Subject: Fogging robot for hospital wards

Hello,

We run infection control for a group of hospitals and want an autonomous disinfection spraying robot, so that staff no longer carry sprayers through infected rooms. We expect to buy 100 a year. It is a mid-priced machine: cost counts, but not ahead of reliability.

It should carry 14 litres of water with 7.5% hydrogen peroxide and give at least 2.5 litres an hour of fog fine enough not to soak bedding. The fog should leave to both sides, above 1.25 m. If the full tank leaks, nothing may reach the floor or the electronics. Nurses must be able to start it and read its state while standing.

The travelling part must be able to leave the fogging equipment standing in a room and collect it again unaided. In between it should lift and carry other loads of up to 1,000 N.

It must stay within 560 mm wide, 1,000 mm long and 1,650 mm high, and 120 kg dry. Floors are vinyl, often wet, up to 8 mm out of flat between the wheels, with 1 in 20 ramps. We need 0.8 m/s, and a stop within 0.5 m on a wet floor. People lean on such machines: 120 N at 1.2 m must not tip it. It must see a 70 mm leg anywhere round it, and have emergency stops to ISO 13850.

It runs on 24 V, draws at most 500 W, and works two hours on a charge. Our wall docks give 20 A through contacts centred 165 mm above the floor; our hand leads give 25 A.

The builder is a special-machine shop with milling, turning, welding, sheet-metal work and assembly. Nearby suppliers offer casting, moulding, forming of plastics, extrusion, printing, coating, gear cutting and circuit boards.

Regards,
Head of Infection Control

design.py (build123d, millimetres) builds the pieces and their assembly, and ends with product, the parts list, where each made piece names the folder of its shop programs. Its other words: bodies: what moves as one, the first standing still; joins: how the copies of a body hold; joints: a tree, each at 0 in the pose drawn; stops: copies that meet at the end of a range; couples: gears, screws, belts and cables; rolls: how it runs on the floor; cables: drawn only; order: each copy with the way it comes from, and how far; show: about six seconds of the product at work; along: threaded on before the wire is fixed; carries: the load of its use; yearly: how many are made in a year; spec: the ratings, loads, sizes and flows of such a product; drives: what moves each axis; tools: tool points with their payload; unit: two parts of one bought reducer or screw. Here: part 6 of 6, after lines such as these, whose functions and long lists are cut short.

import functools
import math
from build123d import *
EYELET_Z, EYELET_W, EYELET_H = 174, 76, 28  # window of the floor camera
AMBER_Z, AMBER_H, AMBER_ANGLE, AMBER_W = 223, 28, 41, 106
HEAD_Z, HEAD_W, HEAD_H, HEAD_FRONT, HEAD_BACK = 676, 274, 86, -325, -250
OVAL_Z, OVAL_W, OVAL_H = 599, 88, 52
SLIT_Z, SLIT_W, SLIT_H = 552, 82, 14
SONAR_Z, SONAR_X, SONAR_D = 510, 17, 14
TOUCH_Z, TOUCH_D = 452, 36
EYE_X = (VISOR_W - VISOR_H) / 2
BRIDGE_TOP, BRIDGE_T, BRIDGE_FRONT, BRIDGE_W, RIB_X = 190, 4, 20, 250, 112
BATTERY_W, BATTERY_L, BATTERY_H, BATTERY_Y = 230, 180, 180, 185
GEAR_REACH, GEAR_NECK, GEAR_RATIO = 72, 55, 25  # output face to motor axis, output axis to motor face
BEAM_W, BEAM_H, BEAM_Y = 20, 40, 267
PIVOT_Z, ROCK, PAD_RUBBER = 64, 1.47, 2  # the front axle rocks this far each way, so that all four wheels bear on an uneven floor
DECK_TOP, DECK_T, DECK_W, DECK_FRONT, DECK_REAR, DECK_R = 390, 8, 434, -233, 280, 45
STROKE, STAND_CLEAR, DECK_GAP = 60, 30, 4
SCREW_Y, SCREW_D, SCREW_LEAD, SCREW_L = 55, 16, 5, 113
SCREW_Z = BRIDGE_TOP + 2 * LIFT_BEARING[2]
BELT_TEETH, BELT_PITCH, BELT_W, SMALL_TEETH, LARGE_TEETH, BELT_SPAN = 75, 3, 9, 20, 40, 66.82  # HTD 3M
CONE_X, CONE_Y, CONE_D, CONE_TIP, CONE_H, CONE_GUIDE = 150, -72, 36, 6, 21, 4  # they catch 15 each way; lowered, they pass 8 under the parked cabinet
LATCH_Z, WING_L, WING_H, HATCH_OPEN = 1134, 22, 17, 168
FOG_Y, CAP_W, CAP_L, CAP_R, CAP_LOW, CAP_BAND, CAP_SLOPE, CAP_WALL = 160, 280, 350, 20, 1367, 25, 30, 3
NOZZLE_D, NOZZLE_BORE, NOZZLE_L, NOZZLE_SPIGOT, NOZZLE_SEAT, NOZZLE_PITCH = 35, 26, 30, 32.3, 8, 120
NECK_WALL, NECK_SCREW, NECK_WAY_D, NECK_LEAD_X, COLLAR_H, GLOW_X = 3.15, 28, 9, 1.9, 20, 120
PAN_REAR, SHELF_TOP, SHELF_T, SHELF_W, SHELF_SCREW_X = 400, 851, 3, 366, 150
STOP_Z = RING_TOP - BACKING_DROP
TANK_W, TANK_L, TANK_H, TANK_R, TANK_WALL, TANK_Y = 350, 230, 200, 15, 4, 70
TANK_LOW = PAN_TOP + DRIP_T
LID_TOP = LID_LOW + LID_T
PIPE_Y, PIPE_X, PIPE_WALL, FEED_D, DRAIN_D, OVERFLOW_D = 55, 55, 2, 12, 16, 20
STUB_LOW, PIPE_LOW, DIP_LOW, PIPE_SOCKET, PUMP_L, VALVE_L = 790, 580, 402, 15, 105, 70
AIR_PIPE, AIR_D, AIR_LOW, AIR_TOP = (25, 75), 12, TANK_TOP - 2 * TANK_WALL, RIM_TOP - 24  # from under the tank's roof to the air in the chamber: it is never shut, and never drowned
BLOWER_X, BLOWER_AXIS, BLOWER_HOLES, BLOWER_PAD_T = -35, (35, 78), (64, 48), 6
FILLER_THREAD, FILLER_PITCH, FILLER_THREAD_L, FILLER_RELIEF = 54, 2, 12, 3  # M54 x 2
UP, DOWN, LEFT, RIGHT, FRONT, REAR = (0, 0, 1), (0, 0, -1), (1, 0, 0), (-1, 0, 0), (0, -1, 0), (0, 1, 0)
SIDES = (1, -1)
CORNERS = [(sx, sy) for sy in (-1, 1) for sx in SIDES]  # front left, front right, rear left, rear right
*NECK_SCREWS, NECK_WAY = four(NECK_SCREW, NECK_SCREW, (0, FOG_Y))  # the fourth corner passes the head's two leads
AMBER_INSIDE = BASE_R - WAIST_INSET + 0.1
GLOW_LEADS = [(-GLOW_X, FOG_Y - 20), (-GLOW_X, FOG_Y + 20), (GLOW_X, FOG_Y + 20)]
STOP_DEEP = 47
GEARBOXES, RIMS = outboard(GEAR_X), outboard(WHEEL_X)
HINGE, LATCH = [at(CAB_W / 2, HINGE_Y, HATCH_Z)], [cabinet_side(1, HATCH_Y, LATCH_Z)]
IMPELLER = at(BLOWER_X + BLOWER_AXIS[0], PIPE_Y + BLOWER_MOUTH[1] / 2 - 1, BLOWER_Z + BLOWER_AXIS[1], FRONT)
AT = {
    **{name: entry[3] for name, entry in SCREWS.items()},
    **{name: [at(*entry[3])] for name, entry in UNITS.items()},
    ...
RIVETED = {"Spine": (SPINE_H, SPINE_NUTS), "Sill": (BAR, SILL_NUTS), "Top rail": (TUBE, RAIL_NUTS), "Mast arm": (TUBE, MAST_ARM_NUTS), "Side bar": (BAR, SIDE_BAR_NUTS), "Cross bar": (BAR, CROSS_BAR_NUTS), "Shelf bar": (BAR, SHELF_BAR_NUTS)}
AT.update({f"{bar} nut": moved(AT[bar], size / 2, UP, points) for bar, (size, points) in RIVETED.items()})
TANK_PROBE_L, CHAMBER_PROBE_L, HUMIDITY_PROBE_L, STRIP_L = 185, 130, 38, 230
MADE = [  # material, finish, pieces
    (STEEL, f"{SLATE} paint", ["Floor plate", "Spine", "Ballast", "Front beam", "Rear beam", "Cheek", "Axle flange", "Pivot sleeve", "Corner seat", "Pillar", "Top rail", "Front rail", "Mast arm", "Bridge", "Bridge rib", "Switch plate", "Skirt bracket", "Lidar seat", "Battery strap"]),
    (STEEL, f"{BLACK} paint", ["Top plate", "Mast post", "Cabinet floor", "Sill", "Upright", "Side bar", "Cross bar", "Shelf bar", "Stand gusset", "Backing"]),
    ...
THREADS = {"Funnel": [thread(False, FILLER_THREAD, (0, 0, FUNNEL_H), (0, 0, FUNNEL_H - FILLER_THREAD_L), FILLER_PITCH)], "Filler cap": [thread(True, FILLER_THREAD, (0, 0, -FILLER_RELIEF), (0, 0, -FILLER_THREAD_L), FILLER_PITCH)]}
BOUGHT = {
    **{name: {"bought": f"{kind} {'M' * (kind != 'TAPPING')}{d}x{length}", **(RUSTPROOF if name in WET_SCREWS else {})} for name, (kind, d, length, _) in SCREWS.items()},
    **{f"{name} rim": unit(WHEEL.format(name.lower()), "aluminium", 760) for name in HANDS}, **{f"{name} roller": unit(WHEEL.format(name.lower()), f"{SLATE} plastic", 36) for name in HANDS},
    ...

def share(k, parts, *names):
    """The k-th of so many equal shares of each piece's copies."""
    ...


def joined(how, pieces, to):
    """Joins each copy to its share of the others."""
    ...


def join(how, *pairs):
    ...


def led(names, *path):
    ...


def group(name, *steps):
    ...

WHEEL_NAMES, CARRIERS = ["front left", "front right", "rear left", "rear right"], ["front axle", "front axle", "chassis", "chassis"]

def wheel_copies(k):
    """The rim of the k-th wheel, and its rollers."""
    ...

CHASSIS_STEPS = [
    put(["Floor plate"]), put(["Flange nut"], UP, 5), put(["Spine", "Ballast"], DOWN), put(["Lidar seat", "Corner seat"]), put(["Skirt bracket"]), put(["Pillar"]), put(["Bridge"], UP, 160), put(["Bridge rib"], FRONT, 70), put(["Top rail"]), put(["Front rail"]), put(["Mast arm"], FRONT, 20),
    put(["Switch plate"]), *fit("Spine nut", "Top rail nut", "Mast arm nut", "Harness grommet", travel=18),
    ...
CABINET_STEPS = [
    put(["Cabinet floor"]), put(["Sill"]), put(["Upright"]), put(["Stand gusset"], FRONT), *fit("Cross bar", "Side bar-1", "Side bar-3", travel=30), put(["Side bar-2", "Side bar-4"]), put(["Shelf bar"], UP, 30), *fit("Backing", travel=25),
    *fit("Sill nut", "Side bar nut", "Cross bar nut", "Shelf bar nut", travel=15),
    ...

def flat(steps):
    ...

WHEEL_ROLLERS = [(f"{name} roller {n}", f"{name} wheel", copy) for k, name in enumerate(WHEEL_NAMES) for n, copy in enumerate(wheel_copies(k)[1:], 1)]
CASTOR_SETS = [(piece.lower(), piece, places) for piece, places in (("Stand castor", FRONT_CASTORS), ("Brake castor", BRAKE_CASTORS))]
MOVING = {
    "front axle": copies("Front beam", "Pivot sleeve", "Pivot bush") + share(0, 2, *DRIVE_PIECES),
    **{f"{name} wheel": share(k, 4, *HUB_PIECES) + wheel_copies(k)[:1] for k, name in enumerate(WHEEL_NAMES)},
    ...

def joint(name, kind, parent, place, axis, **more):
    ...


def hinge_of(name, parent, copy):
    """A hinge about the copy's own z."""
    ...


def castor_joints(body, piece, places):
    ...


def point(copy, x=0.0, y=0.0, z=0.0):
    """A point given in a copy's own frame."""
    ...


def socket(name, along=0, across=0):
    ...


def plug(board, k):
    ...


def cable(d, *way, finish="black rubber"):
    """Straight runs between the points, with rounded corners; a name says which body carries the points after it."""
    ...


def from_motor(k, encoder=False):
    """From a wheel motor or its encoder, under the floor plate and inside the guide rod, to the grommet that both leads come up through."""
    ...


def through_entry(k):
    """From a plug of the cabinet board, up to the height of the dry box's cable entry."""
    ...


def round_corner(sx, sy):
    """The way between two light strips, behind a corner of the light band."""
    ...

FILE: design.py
# Supply rails, and what hangs on them:
#   24 V main, 50 A slow fuse: battery, fuse, main switch, then the contactor's live terminal, in 10 mm2.
#   24 V switched: the contactor feeds the five-axis drive controller (wheel motors 4 x 6 A rated and 15 A for a second, lift 2 A, five brakes 0.3 A each, five encoders)
#     and, by the 20 A electronic fuse, the deck relay and the deck connector, the atomiser's converter (12 A) and the cabinet board (3 A).
#     The deck relay closes, through its precharge, only once the connector's pilot pair has made: the deck's pads are dead while the cabinet is off.
#     Cabinet board: outputs for pump, drain valve, blower, the converter's enable and head lights; inputs for tank, chamber and humidity probes, leak sensor and power button.
#   24 V logic, by the 7.5 A electronic fuse from the live terminal: safety relay, logic converter, the drive controller's logic, chassis board, the release unit's charger
#     and, by the deck relay's second pole, the display.
#     Chassis board: outputs for front and rear light band, two amber lamps, latch magnet and eye rings; inputs for two rangers, two sonars and the touch button.
#   Stop: either button makes the safety relay drop the contactor; drives, atomiser, pump and blower go dead, the valve shuts and the brakes fall.
#     The two limit switches end the lift's travel. A wet leak sensor stops the pump and the wheels, and opens the drain valve. On climbs the computer drops the atomiser converter's enable.
#   Hand-over: the cabinet's button reaches the relay through the deck connector, whose contacts part 30 down, the pilot pair first. The hand-over sensor is made from 15 down to the bottom.
#     While it is made, an open pilot pair mutes that button. With the pilot pair made the button always counts; above 15 down, an open pilot pair is itself a stop.
#   Fields: wheels and lift run only while the three lidars' protective fields are clear. The relay switches the lidars between two field sets.
#     Travel: all round, cut out at the stand's four legs. Docking: in full to both sides, the way the chassis then moves, but ahead and behind only as far as the stand's rail and legs.
#     The computer asks for the docking set before the deck leaves the top and lowers that rail into the scan plane, and keeps it until the chassis is out; coming in, likewise.
#     The relay grants it only while the controller's safe-speed output shows the wheels under 0.1 m/s.
#   Release: with the main supply dead, the release switch puts the reserve cell, through diodes, on the safety relay and on the controller's logic, brake and lift supplies (1.6 A).
#     Turned one way, it holds the enables off and lifts the wheels' brakes, so that the robot can be pushed. Held the other way against its spring, it is the relay's enabling input
#     for the lift alone, and the controller's wired jog input: without computer or lidars the deck runs down, pulls its magnet off the cabinet and ends at its lower limit switch, where the cones are clear. The chassis's button still stops it.
#   12 V, 5 A: logic converter to computer and lidars. 5 V: cameras from the computer's USB, small sensors from the IO boards.
#   48 V, 5.2 A: atomiser converter to atomiser. Charge: dock contacts (20 A) or socket (25 A), each blocked against reverse current, to the battery's fused charge port.
CABLES = [
    # power
    cable(8, point("Battery-1", 95, 10 - BATTERY_L / 2, BATTERY_H - 40), (95, 35, 260), (35, 35, 260), (35, 35, 315), (85, 35, 315), socket("Main fuse", 5)),  # battery to fuse
    cable(8, socket("Main fuse", -5), (75, 35, 240), (75, 90, 240), (135, 90, 240), (135, 165, 240), (155, 165, 170), point("Main switch-1", 0, 5, -30)),  # fuse to main switch
    cable(8, point("Main switch-1", 0, -5, -30), (135, 165, 160), (135, 165, 265), (135, -70, 265), (15, -70, 265), socket("Contactor", 5, 10)),  # main switch to contactor
    cable(8, socket("Contactor", 5, -10), (15, -90, 265), (15, -40, 265), (-35, -40, 265), (-35, -120, 265), (35, -120, 265), socket("Drive controller", -40)),  # contactor to drive controller
    cable(6, socket("Contactor", -5), (5, -80, 250), (-120, -80, 250), socket("Branch fuses", 4, 10)),  # contactor to the 20 A fuse
    cable(6, socket("Branch fuses", -6), (-130, -90, 235), (-130, -30, 235), (65, -30, 235), (65, -70, 235), socket("Deck relay", -5, 10)),  # both fuses to the deck relay
    cable(6, socket("Deck relay", 5, -10), (75, -90, 250), (75, -135, 250), (-130, -135, 250), (-130, -135, 295), "deck", (-20, -135, 325), point("Deck connector-1", -20, 0, -18)),  # deck relay to deck connector
    cable(5, point("Charge socket-1", 0, 0, -30), (138, -175, 170), (138, 45, 170), (138, 45, 300), (80, 45, 300), (80, 45, 260), point("Battery-1", 80, 10 - BATTERY_L / 2, BATTERY_H - 40)),  # charging socket
    cable(5, point("Dock contacts-1", 0, 0, -19.9), (-195, 140, 165), (-175, 160, 165), (-138, 160, 165), (-138, 160, 205), (-138, 80, 205), (65, 80, 205), (65, 80, 260), point("Battery-1", 65, 10 - BATTERY_L / 2, BATTERY_H - 40)),  # dock contacts
    cable(3, socket("Contactor", -10, 10), (0, -70, 250), (-120, -70, 250), (-120, -100, 250), socket("Branch fuses", 4, -10)),  # live terminal to the 7.5 A fuse
    cable(3, socket("Branch fuses", -6, -10), (-130, -100, 245), (-130, -70, 245), (-65, -70, 245), socket("Logic converter", -7, 10)),  # 7.5 A fuse to logic converter
    cable(3, socket("Logic converter", 18, 10), (-40, -70, 215), (-40, -30, 215), (55, -30, 215), socket("Safety relay", -25, -10)),  # on to the safety relay
    cable(3, socket("Logic converter", 3, 10), (-55, -70, 215), (-55, -30, 215), socket("Release unit", 25, -10)),  # and to the release unit, to keep its cell charged
    cable(3, socket("Logic converter", 3, -10), (-55, -90, 215), (-55, -120, 215), (-115, -120, 215), plug(1, 0)),  # 24 V and CAN to the chassis board
    cable(4, socket("Logic converter", -17), (-75, -80, 220), (-75, -50, 220), (-75, -50, 145), (-75, -95, 145), (-55, -120, 145), socket("Computer", -55)),  # 12 V and CAN to the computer
    # stop circuit and release
    cable(3, socket("Safety relay", -15, -10), (65, -30, 255), (0, -30, 255), (0, -90, 255), socket("Contactor", -10, -10)),  # contactor coil
    cable(3, socket("Safety relay", -5, -10), (75, -30, 235), (95, -30, 235), (95, -85, 235), (60, -85, 235), socket("Deck relay", -10, -5)),  # deck relay coil
    cable(3, socket("Safety relay", 5, -10), (85, -30, 235), (85, -80, 235), (25, -80, 235), (25, -120, 235), socket("Drive controller", -50)),  # the drives' enable, and their logic supply
    cable(4, socket("Safety relay", 25, -10), (105, -30, 250), (130, -30, 250), (130, -125, 250), (130, -125, 295), "deck", (20, -125, 325), point("Deck connector-1", 20, 10, -18)),  # pilot pair and the cabinet's stop loop to deck connector
    cable(4, point("Stop button-1", 0, 0, -STOP_DEEP), (-120, -25, 160), (-120, 25, 160), (25, 25, 160), (25, -10, 160), (25, -10, 195), (55, -10, 195), socket("Safety relay", -25, 10)),  # the chassis's stop button
    cable(3, point("Limit switch-1", 0, 0, 34), (105, 55, 285), (105, 55, 200), (105, -10, 200), (85, -10, 200), socket("Safety relay", 5, 10)),  # upper limit switch
    cable(3, point("Limit switch-2", 0, 0, 34), (95, 55, 215), (95, 10, 215), (95, 10, 190), (95, -10, 190), socket("Safety relay", 15, 10)),  # lower limit switch
    cable(3, point("Hand-over sensor-1", 0, 0, 34), (115, 55, 260), (115, 55, 205), (105, -20, 205), socket("Safety relay", 25)),  # hand-over sensor
    cable(3, socket("Drive controller", 55), (130, -119, 240), (130, -20, 240), (95, -20, 240), socket("Safety relay", 15)),  # safe speed
    cable(3, socket("Computer", 65), (65, -50, 145), (65, -50, 205), (65, -20, 205), (85, -20, 205), socket("Safety relay", 5)),  # the computer's request for a field set
    cable(4, point("Lidar-1", 10, 29, 35), (10, -105, 195), (95, -105, 195), (95, -30, 195), socket("Safety relay", 15, -10)),  # front lidar's protective field and field set
    cable(4, point("Lidar-2", -30, 10, 35), (185, 190, 195), (125, 190, 195), (125, 150, 215), (125, 20, 215), (105, -10, 215), socket("Safety relay", 25, 10)),  # left lidar's protective field and field set
    cable(4, point("Lidar-3", -30, -10, 35), (-185, 180, 195), (-125, 180, 195), (-125, 150, 215), (-125, -10, 215), (65, -10, 215), socket("Safety relay", -15, 10)),  # right lidar's protective field and field set
    cable(4, point("Release switch-1", 0, 0, -30), (-155, 25, 160), (-155, 25, 205), (-155, -10, 205), (-155, -10, 175), (-105, -10, 175), socket("Release unit", -25, 10)),  # release switch
    cable(3, socket("Release unit", 25, 10), (-55, -10, 190), (-55, 15, 190), (75, 15, 190), (75, -10, 190), socket("Safety relay", -5, 10)),  # its contacts to the relay's stop and enabling inputs
    cable(3, socket("Release unit", 25), (-55, -20, 200), (55, -20, 200), socket("Safety relay", -25)),  # reserve supply to the safety relay
    cable(3, socket("Release unit", -5, -10), (-85, -30, 250), (-85, -50, 250), (30, -50, 250), (30, -119, 250), socket("Drive controller", -45)),  # reserve supply to the controller's logic, and its jog input
    cable(4, socket("Release unit", 10, -10), (-70, -30, 185), (-70, -60, 185), (45, -60, 185), (45, -60, 240), (45, -120, 240), socket("Drive controller", -30)),  # reserve supply to the brakes and the lift
    # drives
    cable(6, *from_motor(0), (155, -35, 245), (105, -35, 245), (105, -120, 245), socket("Drive controller", 30)),  # front left motor and brake
    cable(4, *from_motor(0, True), (145, -35, 265), (115, -35, 265), (115, -120, 265), socket("Drive controller", 40)),  # front left encoder
    cable(6, *from_motor(1), (-155, -35, 245), (60, -35, 245), (60, -120, 245), socket("Drive controller", -15)),  # front right motor and brake
    cable(4, *from_motor(1, True), (-145, -35, 240), (-125, -60, 240), (-125, -150, 240), (50, -150, 240), (50, -120, 240), socket("Drive controller", -25)),  # front right encoder
    cable(6, *from_motor(2), (155, 35, 245), (95, 35, 245), (95, -120, 245), socket("Drive controller", 20)),  # rear left motor and brake
    cable(4, *from_motor(2, True), (145, 35, 170), (145, 65, 170), (145, 65, 255), (115, 65, 255), (115, -120, 255), (85, -120, 255), socket("Drive controller", 10)),  # rear left encoder
    cable(6, *from_motor(3), (-155, 35, 205), (-105, 35, 205), (-105, -160, 205), (-105, -160, 245), (70, -160, 245), (70, -120, 245), socket("Drive controller", -5)),  # rear right motor and brake
    cable(4, *from_motor(3, True), (-145, 35, 165), (-145, 5, 165), (40, 5, 165), (40, -50, 165), (40, -50, 245), (40, -120, 245), (80, -120, 245), socket("Drive controller", 5)),  # rear right encoder

    cable(5, point("Lift motor case-1", -21, 0, 70), (-115, 55, 260), (-115, -160, 260), (125, -160, 260), (125, -120, 260), socket("Drive controller", 50)),  # lift motor, brake and encoder
    cable(3, socket("Computer", 25), (25, -50, 145), (-5, -50, 145), (-5, -50, 235), (-5, -120, 235), (20, -120, 235), socket("Drive controller", -55)),  # CAN to the drive controller
    # sensors and lights of the chassis
    cable(5, socket("Computer", -35), (-35, -50, 145), (-35, -50, 195), (-95, -50, 195), (-95, -200, 195), (-10, -200, 195), point("Lidar-1", -10, 29, 35)),  # front lidar
    cable(5, socket("Computer", 55), (55, -50, 145), (125, -50, 145), (125, -50, 195), (125, 180, 195), (205, 180, 195), point("Lidar-2", -30, -10, 35)),  # left lidar
    cable(5, socket("Computer", -45), (-45, -50, 145), (-120, -50, 145), (-120, -50, 195), (-120, 170, 195), (-205, 170, 195), point("Lidar-3", -30, 10, 35)),  # right lidar
    cable(3, socket("Computer", 35), (35, -135, 145), (35, -135, 175), (35, -285, 175), (55, -285, 175), (55, -305, 175), point("Floor camera-1", (EYELET_W - 5) / 2, 0, -16)),  # floor camera
    cable(4, socket("Computer", 45), (45, -130, 145), (45, -130, 175), (45, -175, 175), (160, -175, 175), (160, -175, 265), (130, -175, 265), (130, -145, 265), (130, -145, 295), "deck", (20, -145, 325), point("Deck connector-1", 20, -10, -18)),  # Ethernet and CAN to deck connector
    cable(3, plug(1, 5), (-40, -120, 255), (-40, -85, 255), (-110, -85, 255), (-110, -85, 295), "deck", (-10, -85, 325), point("Latch magnet-1", -10, 0, -18)),  # latch magnet
    cable(3, plug(1, 1), (-90, -120, 215), (-90, -250, 215), (-90, -250, 285), (-90, -295, 285), (0, -295, 285), point("Band light strip-1")),  # front light band
    cable(3, plug(1, 2), (-80, -120, 210), (-80, 40, 210), (-130, 40, 210), (-130, 295, 210), (0, 295, 210), (0, 295, 285), point("Band light strip-4")),  # rear light band
    *[cable(3, *round_corner(*corner)) for corner in CORNERS],  # from strip to strip, round each corner
    cable(3, plug(1, 3), (-65, -120, 210), (-65, -220, 210), (-65, -220, 245), (190, -220, 245), (190, -220, 225), (190, -280, AMBER_Z), point("Amber lens-1", 0, -AMBER_INSIDE, 0)),  # left amber lamp
    cable(3, plug(1, 4), (-55, -120, 225), (-55, -160, 225), (-190, -160, 225), (-190, -280, AMBER_Z), point("Amber lens-2", 0, -AMBER_INSIDE, 0)),  # right amber lamp
    cable(3, plug(1, 12), (-25, -185, 225), (150, -185, 225), (150, -275, 225), point("Ranger-1", 0, 0, -20)),  # left ranger
    cable(3, plug(1, 7), (-120, -185, 240), (-150, -185, 240), (-150, -275, 240), point("Ranger-2", 0, 0, -20)),  # right ranger
    # over the top plate and up the mast, between the ways of its shell's bosses
    cable(3, socket("Computer", 15), (15, -125, 145), (15, -125, 170), (80, -125, 170), (80, -250, 170), (80, -250, 280), (20, -250, 280), (20, -270, 280), (20, -270, 665), (20, -301, 665), (EYE_X, -301, HEAD_Z), point("Eye camera-1", 0, 0, -1.6)),  # left eye camera
    cable(3, socket("Computer", -25), (-25, -135, 145), (-25, -135, 175), (-25, -230, 175), (-25, -230, 240), (-25, -210, 240), (-25, -210, 280), (-25, -275, 280), (25, -275, 280), (25, -275, 640), (-20, -275, 640), (-20, -275, 662), (-20, -301, 662), (-EYE_X, -301, HEAD_Z), point("Eye camera-2", 0, 0, -1.6)),  # right eye camera
    cable(3, plug(1, 9), (-85, -185, 280), (0, -185, 280), (0, -275, 280), (0, -275, TOUCH_Z), point("Touch button-1", 0, 0, -18)),  # touch button
    cable(3, plug(1, 10), (-60, -185, 230), (15, -185, 230), (15, -185, 280), (15, -275, 280), (15, -275, 480), (SONAR_X, -275, SONAR_Z), point("Sonar-1", 0, 0, -14)),  # left sonar
    cable(3, plug(1, 8), (-100, -185, 285), (-15, -185, 285), (-15, -275, 285), (-15, -275, 480), (-SONAR_X, -275, SONAR_Z), point("Sonar-2", 0, 0, -14)),  # right sonar
    cable(3, socket("Computer", -15), (-15, -45, 145), (-35, -45, 145), (-35, -45, 285), (-5, -45, 285), (-5, -270, 285), (-5, -270, SLIT_Z), point("Marker reader-1", -5)),  # marker reader
    cable(3, socket("Computer", 5), (5, -135, 145), (5, -135, 175), (5, -230, 175), (5, -230, 240), (5, -210, 240), (5, -210, 285), (5, -270, 285), (5, -270, OVAL_Z), point("Depth camera-1", 5)),  # depth camera
    cable(3, plug(1, 6), (-30, -120, 285), (-10, -120, 285), (-10, -280, 285), (-10, -280, 520), (20, -280, 520), (20, -280, 658), (20, -302, 658), (74, -302, 659), point("Eye light ring-1", -20, 17, 1.6)),  # left eye ring
    cable(3, point("Eye light ring-1", -20, -17, 1.6), (74, -308, 693), (-74, -308, 693), point("Eye light ring-2", 20, -17, 1.6)),  # on to the right eye ring
    cable(3, socket("Computer", -5), (-5, -135, 145), (-5, -135, 175), (-5, -225, 175), (-5, -225, 235), (-25, -225, 235), (-25, -205, 235), (-25, -205, 285), (-25, -280, 285), (-25, -280, 680), (10, -280, 680), (10, -280, 711), point("Speaker-1", 10, -7, 5)),  # speaker
    # cabinet
    cable(6, "cabinet", point("Cabinet connector-1", 22, 0, -18), (22, -135, 841), (187, -135, 841), (187, -60, 841), (187, -60, 916), (142, -60, 916), socket("Atomiser converter", 42)),  # power to the atomiser converter
    cable(5, "cabinet", socket("Atomiser converter", 22), (122, -60, 926), (197, -60, 926), (197, -60, 826), (197, 200, 826), point("Atomiser-1", 64, 0, -23.4)),  # 48 V to the atomiser
    cable(4, *through_entry(0), (-123, -10, 881), (-188, -10, 881), (-188, -10, 841), (-18, -10, 841), (-18, -135, 841), point("Cabinet connector-1", -18, 0, -18)),  # switched 24 V and CAN to the cabinet board
    cable(4, "cabinet", point("Cabinet connector-1", -8, 0, -18), (-8, -135, 606), (-8, -80, 606), (-30, -50, 606), (-30, 345, 606), (-30, 345, 1201), (-30, 315, 1201), (0, 315, 1201), point("Stop button-2", 0, 0, -STOP_DEEP)),  # the cabinet's stop button
    cable(5, "cabinet", point("Cabinet connector-1", 2, 0, -18), (2, -135, 521), (2, -190, 521), (2, -190, 856), (2, -150, 856), (0, -150, STOP_Z), (0, -250, STOP_Z), point("Display-1", 0, -25, -20.5)),  # display
    cable(3, *through_entry(1), (-98, 10, 881), (-128, 10, 881), (-128, 10, 751), (-53, 10, 751), point("Pump-1", 0, -22, 51)),  # pump
    cable(3, *through_entry(2), (-88, 5, 881), (127, 5, 881), (127, 5, 771), (127, 125, 771), (57, 125, 771), point("Drain valve-1", 0, 55, 36)),  # drain valve
    cable(3, *through_entry(3), (-73, -10, 881), (-73, -10, 1096), (-73, 85, 1096), (2, 85, 1096), point("Blower case-1", BLOWER_AXIS[0], 16.5, BLOWER_AXIS[1])),  # blower
    cable(3, *through_entry(6), (-38, -15, 881), (-38, -15, 906), (-38, -60, 906), (62, -60, 906), socket("Atomiser converter", -38)),  # the converter's enable
    cable(3, *through_entry(7), (-128, -15, 881), (-188, -15, 881), (-188, -15, 836), (-138, -15, 836), (-138, 140, 836), point("Tank probe-1", 0, 0, 14)),  # tank probe
    cable(3, *through_entry(8), (-108, 10, 881), (-108, 10, 1041), (-108, 255, 1041), (72, 255, 1041), point("Chamber probe-1", 0, 0, 14)),  # chamber probe
    cable(3, *through_entry(10), (-68, 5, 881), (-68, 5, 861), (-138, 5, 861), (-138, 5, 841), (-138, 240, 841), point("Leak sensor-1", 0, 0, 12)),  # leak sensor
    cable(3, *through_entry(12), (-33, 5, 881), (-33, 5, 856), (102, 5, 856), (102, 5, 896), (102, 260, 896), (142, 260, 896), socket("Hatch sockets", 7, 5)),  # power button, to its socket behind the hatch
    cable(3, *through_entry(9), (-93, 300, 881), (132, 300, 881), (132, 260, 881), socket("Hatch sockets", -3, 5)),  # humidity probe, to its socket behind the hatch
    cable(3, *through_entry(4), (-63, 0, 881), (-63, 0, 861), (97, 0, 861), (97, 0, 891), (97, 260, 891), (122, 260, 891), socket("Hatch sockets", -13, 5)),  # head lights, to its socket behind the hatch
    cable(3, "cabinet", socket("Hatch sockets", 7, -5), (142, 250, 1206), (142, 105, 1206), point("Power button-1", 0, 0, -30)),  # power button
    cable(3, "cabinet", socket("Hatch sockets", -3, -5), (132, 250, 1136), (132, 120, 1136), (-18, 120, 1136), (-18, 120, 1190), (NECK_WAY[0] + NECK_LEAD_X, NECK_WAY[1], 1225), (NECK_WAY[0] + NECK_LEAD_X, NECK_WAY[1], 1345), (0, FOG_Y, 1375), point("Humidity probe-1", 0, 0, -HUMIDITY_PROBE_L)),  # humidity probe
    cable(3, "cabinet", socket("Hatch sockets", -13, -5), (122, 250, 881), (97, 250, 881), (97, 230, 881), (117, 230, 881), (117, 230, 1011), (-38, 230, 1011), (-38, 130, 1011), (-38, 130, 1190), (NECK_WAY[0] - NECK_LEAD_X, NECK_WAY[1], 1225), (NECK_WAY[0] - NECK_LEAD_X, NECK_WAY[1], 1385), (*GLOW_LEADS[0], 1385), (*GLOW_LEADS[0], CAP_LOW)),  # head lights
    cable(3, "cabinet", (*GLOW_LEADS[1], CAP_LOW), (*GLOW_LEADS[1], 1385), (*GLOW_LEADS[2], 1385), (*GLOW_LEADS[2], CAP_LOW)),  # on to the left head light
]
FOG_SECONDS, BLOWER_TURNS = 2.5, 1800

product = {
    "name": "Disinfection fogging robot",
    "yearly": 100,
    "pieces": {**{name: {"folder": name.lower().replace(" ", "_"), "material": material, "finish": finish, **({"threads": THREADS[name]} if name in THREADS else {})} for material, finish, names in MADE for name in names}, **BOUGHT},
    "bodies": {"chassis": ["Floor plate-1"], **MOVING, "cabinet": [copy for copy in flat(CABINET_STEPS) if not any(copy in body for body in MOVING.values())]},
    "joins": [
        *join("weld", ("Spine", "Floor plate"), ("Ballast", "Floor plate"), ("Pivot sleeve", "Front beam"), ("Corner seat", "Floor plate"), ("Bridge", "Pillar-1"), ("Bridge", "Pillar-3"),
              ("Pillar", "Floor plate"), ("Pillar", "Top rail"), ("Front rail", "Top rail"), ("Mast arm", "Front rail"), ("Bridge", "Floor plate"), ("Bridge rib", "Bridge"), ("Bridge rib", "Floor plate"), ("Switch plate", "Bridge"),
              ("Skirt bracket", "Floor plate"), ("Lidar seat", "Floor plate"), ("Mast post", "Top plate"),
              ("Sill", "Cabinet floor"), ("Upright", "Sill"), ("Stand gusset", "Cabinet floor"), ("Stand gusset", "Sill-2"), ("Stand gusset", "Cross bar-1"), ("Backing-1", "Cross bar-2"), ("Backing-2", "Cross bar-4"),
              ("Front leg", "Stand foot"), ("Stay", "Stand foot"), ("Stand rail", "Front leg"), ("Stand rail", "Stay"), ("Rung", "Front leg"), ("Rung", "Stay"), ("Leg plug", "Rear leg"),
              ("Chamber end", "Chamber trough"), ("Chamber rim", "Chamber trough"), ("Chamber end", "Chamber rim"), ("Waste stub", "Chamber trough"),
              ("Overflow pipe", "Chamber trough"), ("Vent pipe", "Chamber trough"), ("Feed stub", "Chamber trough"), ("Drain stub", "Chamber trough"),
              ("Riser", "Chamber lid"), ("Baffle", "Chamber lid"), ("Blower pad", "Chamber lid"), ("Drip tray end", "Drip tray"), ("Tank stop", "Drip tray"), ("Strainer grip", "Strainer"), ("Filler pipe", "Funnel"),
              ("Hatch stop", "Left panel"), ("Hinge frame leaf", "Left panel"), ("Hinge door leaf", "Hatch")),
        *joined("weld", ["Castor plug"], ["Front leg", "Stand rail", "Rear leg"]),
        *joined("weld", ["Cheek"], ["Front beam", "Rear beam"]), *joined("weld", ["Axle flange"], ["Cheek-3", "Cheek-4"]),
        *[[f"Upright-{2 * side + end + 1}", other, "weld"] for side in (0, 1) for end in (0, 1) for other in (f"Shelf bar-{end + 1}", *share(end, 2, "Cross bar"))],
        *[[f"Cross bar-{2 * end + level + 1}", f"Side bar-{2 * side + level + 1}", "weld"] for side in (0, 1) for end in (0, 1) for level in (0, 1)],
        *join("press", ("Pivot bush", "Pivot sleeve"), ("Flange nut", "Floor plate"), ("Inlet mat", "Filter box"), ("Screen insert", "Screen shell"), ("Mast insert", "Mast shell"), ("Post nut", "Mast post"),
              ("Tray nut", "Electronics tray"), ("Shelf nut", "Shelf"), ("Tank probe", "Probe grommet"), ("Chamber probe", "Lid grommet"), ("Filler pipe", "Filler grommet"), ("Lead seal", "Neck collar"), ("Riser seal", "Riser")),
        *join("press", ("Gearbox input", "Drive rotor")),  # keyed, and gripped by the gearbox's own clamping hub
        *joined("press", ["Board nut"], ["Electronics tray", "Shelf"]),
        *join("crimp", *[(f"{bar} nut", bar) for bar in RIVETED]),
        *join("crimp", ("Pump", "Feed stub"), ("Pump", "Dip pipe"), ("Drain valve", "Drain stub"), ("Drain valve", "Drain pipe"), ("Waste coupling", "Waste stub")),  # compression fittings, which a spanner undoes
        *join("glue", ("Bump pad", "Floor plate"), ("Stop pocket", "Skirt"), ("Corner pad", "Skirt"), ("Charge pocket", "Skirt"), ("Switch pocket", "Skirt"), ("Floor camera", "Skirt"), ("Dock contacts", "Skirt"), ("Amber lens", "Front waist"), ("Amber strip", "Front waist"),
              ("End lens", "Trim"), ("Side lens", "Trim-1"), ("Side lens", "Trim-2"), ("Corner filler", "Trim"), ("Cover lug", "Top cover"), ("Well liner", "Top cover"), ("Cover lug", "Well liner"), ("Ranger", "Top cover"),
              ("Oval pane", "Mast shell"), ("Slit pane", "Mast shell"), ("Touch button", "Mast shell"), ("Sonar", "Mast shell"), ("Visor", "Head shell"), ("Eye", "Visor"), ("Eye light ring", "Eye"), ("Grille", "Head shell"), ("Speaker", "Head shell"),
              ("Front apron", "Deck"), ("Rear apron", "Deck"), ("Dock buffer", "Mast shell"), ("Wheel screw", "Gearbox output"), ("Leak sensor", "Drip tray"), ("Filter box", "Blower case"), ("Box gasket", "Shelf"), ("Cable entry", "Shelf"),
              ("Display", "Bezel"), ("Neck collar", "Neck"), ("Cap", "Neck"), ("Nozzle", "Cap"), ("Sensor guard", "Cap"), ("Humidity probe", "Sensor guard"), ("Head light strip", "Neck")),
        *joined("glue", ["Trim"], ["Front waist", "Rear waist"]), *joined("glue", ["Strap cushion"], ["Battery strap", "Tank strap"]),
        *joined("glue", ["Filter mat"], ["Left panel", "Right panel"]),  # on strips of hook tape, so that they peel off
        *joined("glue", [f"Band light strip-{k}" for k in (1, 3, 5, 2, 4, 6)], ["Front waist", "Rear waist"]),
        *join("rests", ("Strainer", "Funnel")), *join("snap", ("Lift circlip", "Screw cup")),
    ],
    "joints": [
        joint("front axle", "hinge", "chassis", (0, -BEAM_Y, PIVOT_Z), FRONT, range=[-ROCK, ROCK]),
        *[entry for k, (name, carrier) in enumerate(zip(WHEEL_NAMES, CARRIERS)) for entry in (
            joint(f"{name} wheel", "hinge", carrier, RIMS[k].position, LEFT), hinge_of(f"{name} rotor", carrier, f"Drive rotor-{k + 1}"))],
        *[hinge_of(*roller) for roller in WHEEL_ROLLERS],
        {**joint("lift", "slide", "chassis", (0, SCREW_Y, DECK_TOP), UP, range=[-STROKE, 0]), "moves": "deck"},
        joint("lift screw", "hinge", "chassis", (0, SCREW_Y, SCREW_Z), UP),
        joint("lift motor", "hinge", "chassis", (-BELT_SPAN, SCREW_Y, BRIDGE_TOP), UP),
        # 30 down, the cabinet stands on its castors; the deck sinks 30 further, its cones come clear, and the chassis drives out to its left. Here the cabinet rides the deck
        {**joint("dock", "slide", "deck", (0, CONE_Y, DECK_TOP), UP, range=[0, STROKE - STAND_CLEAR], lifts_off=True), "moves": "cabinet"},
        *[entry for castors in CASTOR_SETS for entry in castor_joints(*castors)],
        joint("hatch", "hinge", "cabinet", HINGE[0].position, DOWN, range=[0, HATCH_OPEN], after={"latch": 90}, holds_by="hand"),
        joint("latch", "hinge", "hatch", LATCH[0].position, LEFT, range=[0, 90], holds_by=["Latch plug-1", "Latch barrel-1"]),
        joint("filler cap", "screw", "cabinet", AT["Filler cap"][0].position, UP, pitch=FILLER_PITCH, range=[0, 360 * (FILLER_THREAD_L + 1) / FILLER_PITCH], comes_out=True),
        joint("impeller", "hinge", "cabinet", IMPELLER.position, FRONT),
    ],
    "stops": [
        *[{"joint": "front axle", "at": s * ROCK, "between": [f"Cheek-{k}", f"Bump pad-{k}"]} for k, s in enumerate(SIDES, 1)],
        {"joint": "lift", "at": 0, "between": ["Rod washer-1", "Guide bush-5"]}, {"joint": "lift", "at": -STROKE, "between": ["Ball nut screw-1", "Screw cup-1"]},
        {"joint": "dock", "at": 0, "between": ["Cabinet floor-1", "Deck-1"]}, {"joint": "hatch", "at": 0, "between": ["Hatch-1", "Hatch stop-1"]}, {"joint": "filler cap", "at": 0, "between": ["Filler cap-1", "Funnel-1"]},
    ],
    "couples": [
        *[{"follows": f"{name} rotor", "drive": f"{name} wheel", "ratio": CORNERS[k][0] * GEAR_RATIO, "between": share(k, 4, "Gearbox input", "Gearbox output"), "unit": True} for k, name in enumerate(WHEEL_NAMES)],
        {"follows": "lift screw", "drive": "lift", "ratio": -360 / SCREW_LEAD, "between": ["Ball screw-1", "Ball nut-1"], "unit": True},
        {"follows": "lift motor", "drive": "lift screw", "between": ["Small pulley-1", "Large pulley-1"], "belt": "Belt-1"},
    ],
    "rolls": {"along": list(FRONT), "wheels": [[f"{name} wheel", *wheel_copies(k)[1:]] for k, name in enumerate(WHEEL_NAMES)]},
    "drives": [
        *[{"joint": f"{name} wheel", "by": share(k, 4, "Drive stator", "Drive rotor"), "rated": 8, "peak": 20, "speed": 720, "brake": True} for k, name in enumerate(WHEEL_NAMES)],
        {"joint": "lift", "by": ["Lift motor case-1", "Lift motor shaft-1"], "rated": 1000, "peak": 2000, "speed": 10, "brake": True},
        {"joint": "impeller", "by": ["Blower case-1", "Impeller-1"], "rated": 0.05, "peak": 0.1, "speed": 18000},
    ],
    "tools": [{"on": "Tank-1", "at": [0, TANK_Y, TANK_LOW + TANK_H / 2], "payload_kg": 14}],
    "carries": [{"on": ["Tank-1"], "newtons": 140}],
    "cables": CABLES,
    "order": [*CHASSIS_STEPS, group("cabinet", *CABINET_STEPS), led(["@cabinet"], (0, 0, STROKE - STAND_CLEAR), (-600, 0, 0))],
    "show": [
        {"light": True, "seconds": 0.3},
        {"move": {"roll": 700, "impeller": BLOWER_TURNS}, "seconds": FOG_SECONDS},
        {"move": {"lift": -STAND_CLEAR}, "seconds": 0.6},
        {"move": {"lift": -STROKE, "dock": STROKE - STAND_CLEAR}, "seconds": 0.6},
        {"move": {"latch": 90}, "seconds": 0.3}, {"move": {"hatch": 100}, "seconds": 0.6}, {"move": {"hatch": 0}, "seconds": 0.5}, {"move": {"latch": 0}, "seconds": 0.2},
        {"move": {"lift": -STAND_CLEAR, "dock": 0}, "seconds": 0.5}, {"move": {"lift": 0}, "seconds": 0.6},
    ],
    "spec": {"grams": 101000, "volts": 24, "watts": 500, "run_hours": 2,
             "loads": [{"on": "Deck-1", "newtons": 1000, "way": list(DOWN), "at": [0, SCREW_Y, DECK_TOP]}],
             "flows": [{"of": "air and fog", "bar": 0.004, "in": [BLOWER_X, PIPE_Y, LID_TOP - 5], "out": list(point("Nozzle-1", z=NOZZLE_L - 10)), "bore": 20},
                       {"of": "air", "bar": 0.004, "in": [*AIR_PIPE, AIR_LOW + 5], "out": [*AIR_PIPE, AIR_TOP - 5], "bore": AIR_D - 2 * PIPE_WALL - 1},
                       # the tank is filled through the filler, and pumped empty by way of the chamber and the waste coupling
                       *[{"of": "water with 7.5% peroxide", "bar": bar, "in": [x, PIPE_Y, start], "out": [x, PIPE_Y, end], "bore": d - 2 * PIPE_WALL - 1}
                         for x, d, bar, start, end in ((-PIPE_X, FEED_D, 0.1, DIP_LOW + 5, SHELF_TOP + 15), (PIPE_X, DRAIN_D, 0.03, SHELF_TOP - 5, PIPE_LOW + 5))]]},
}
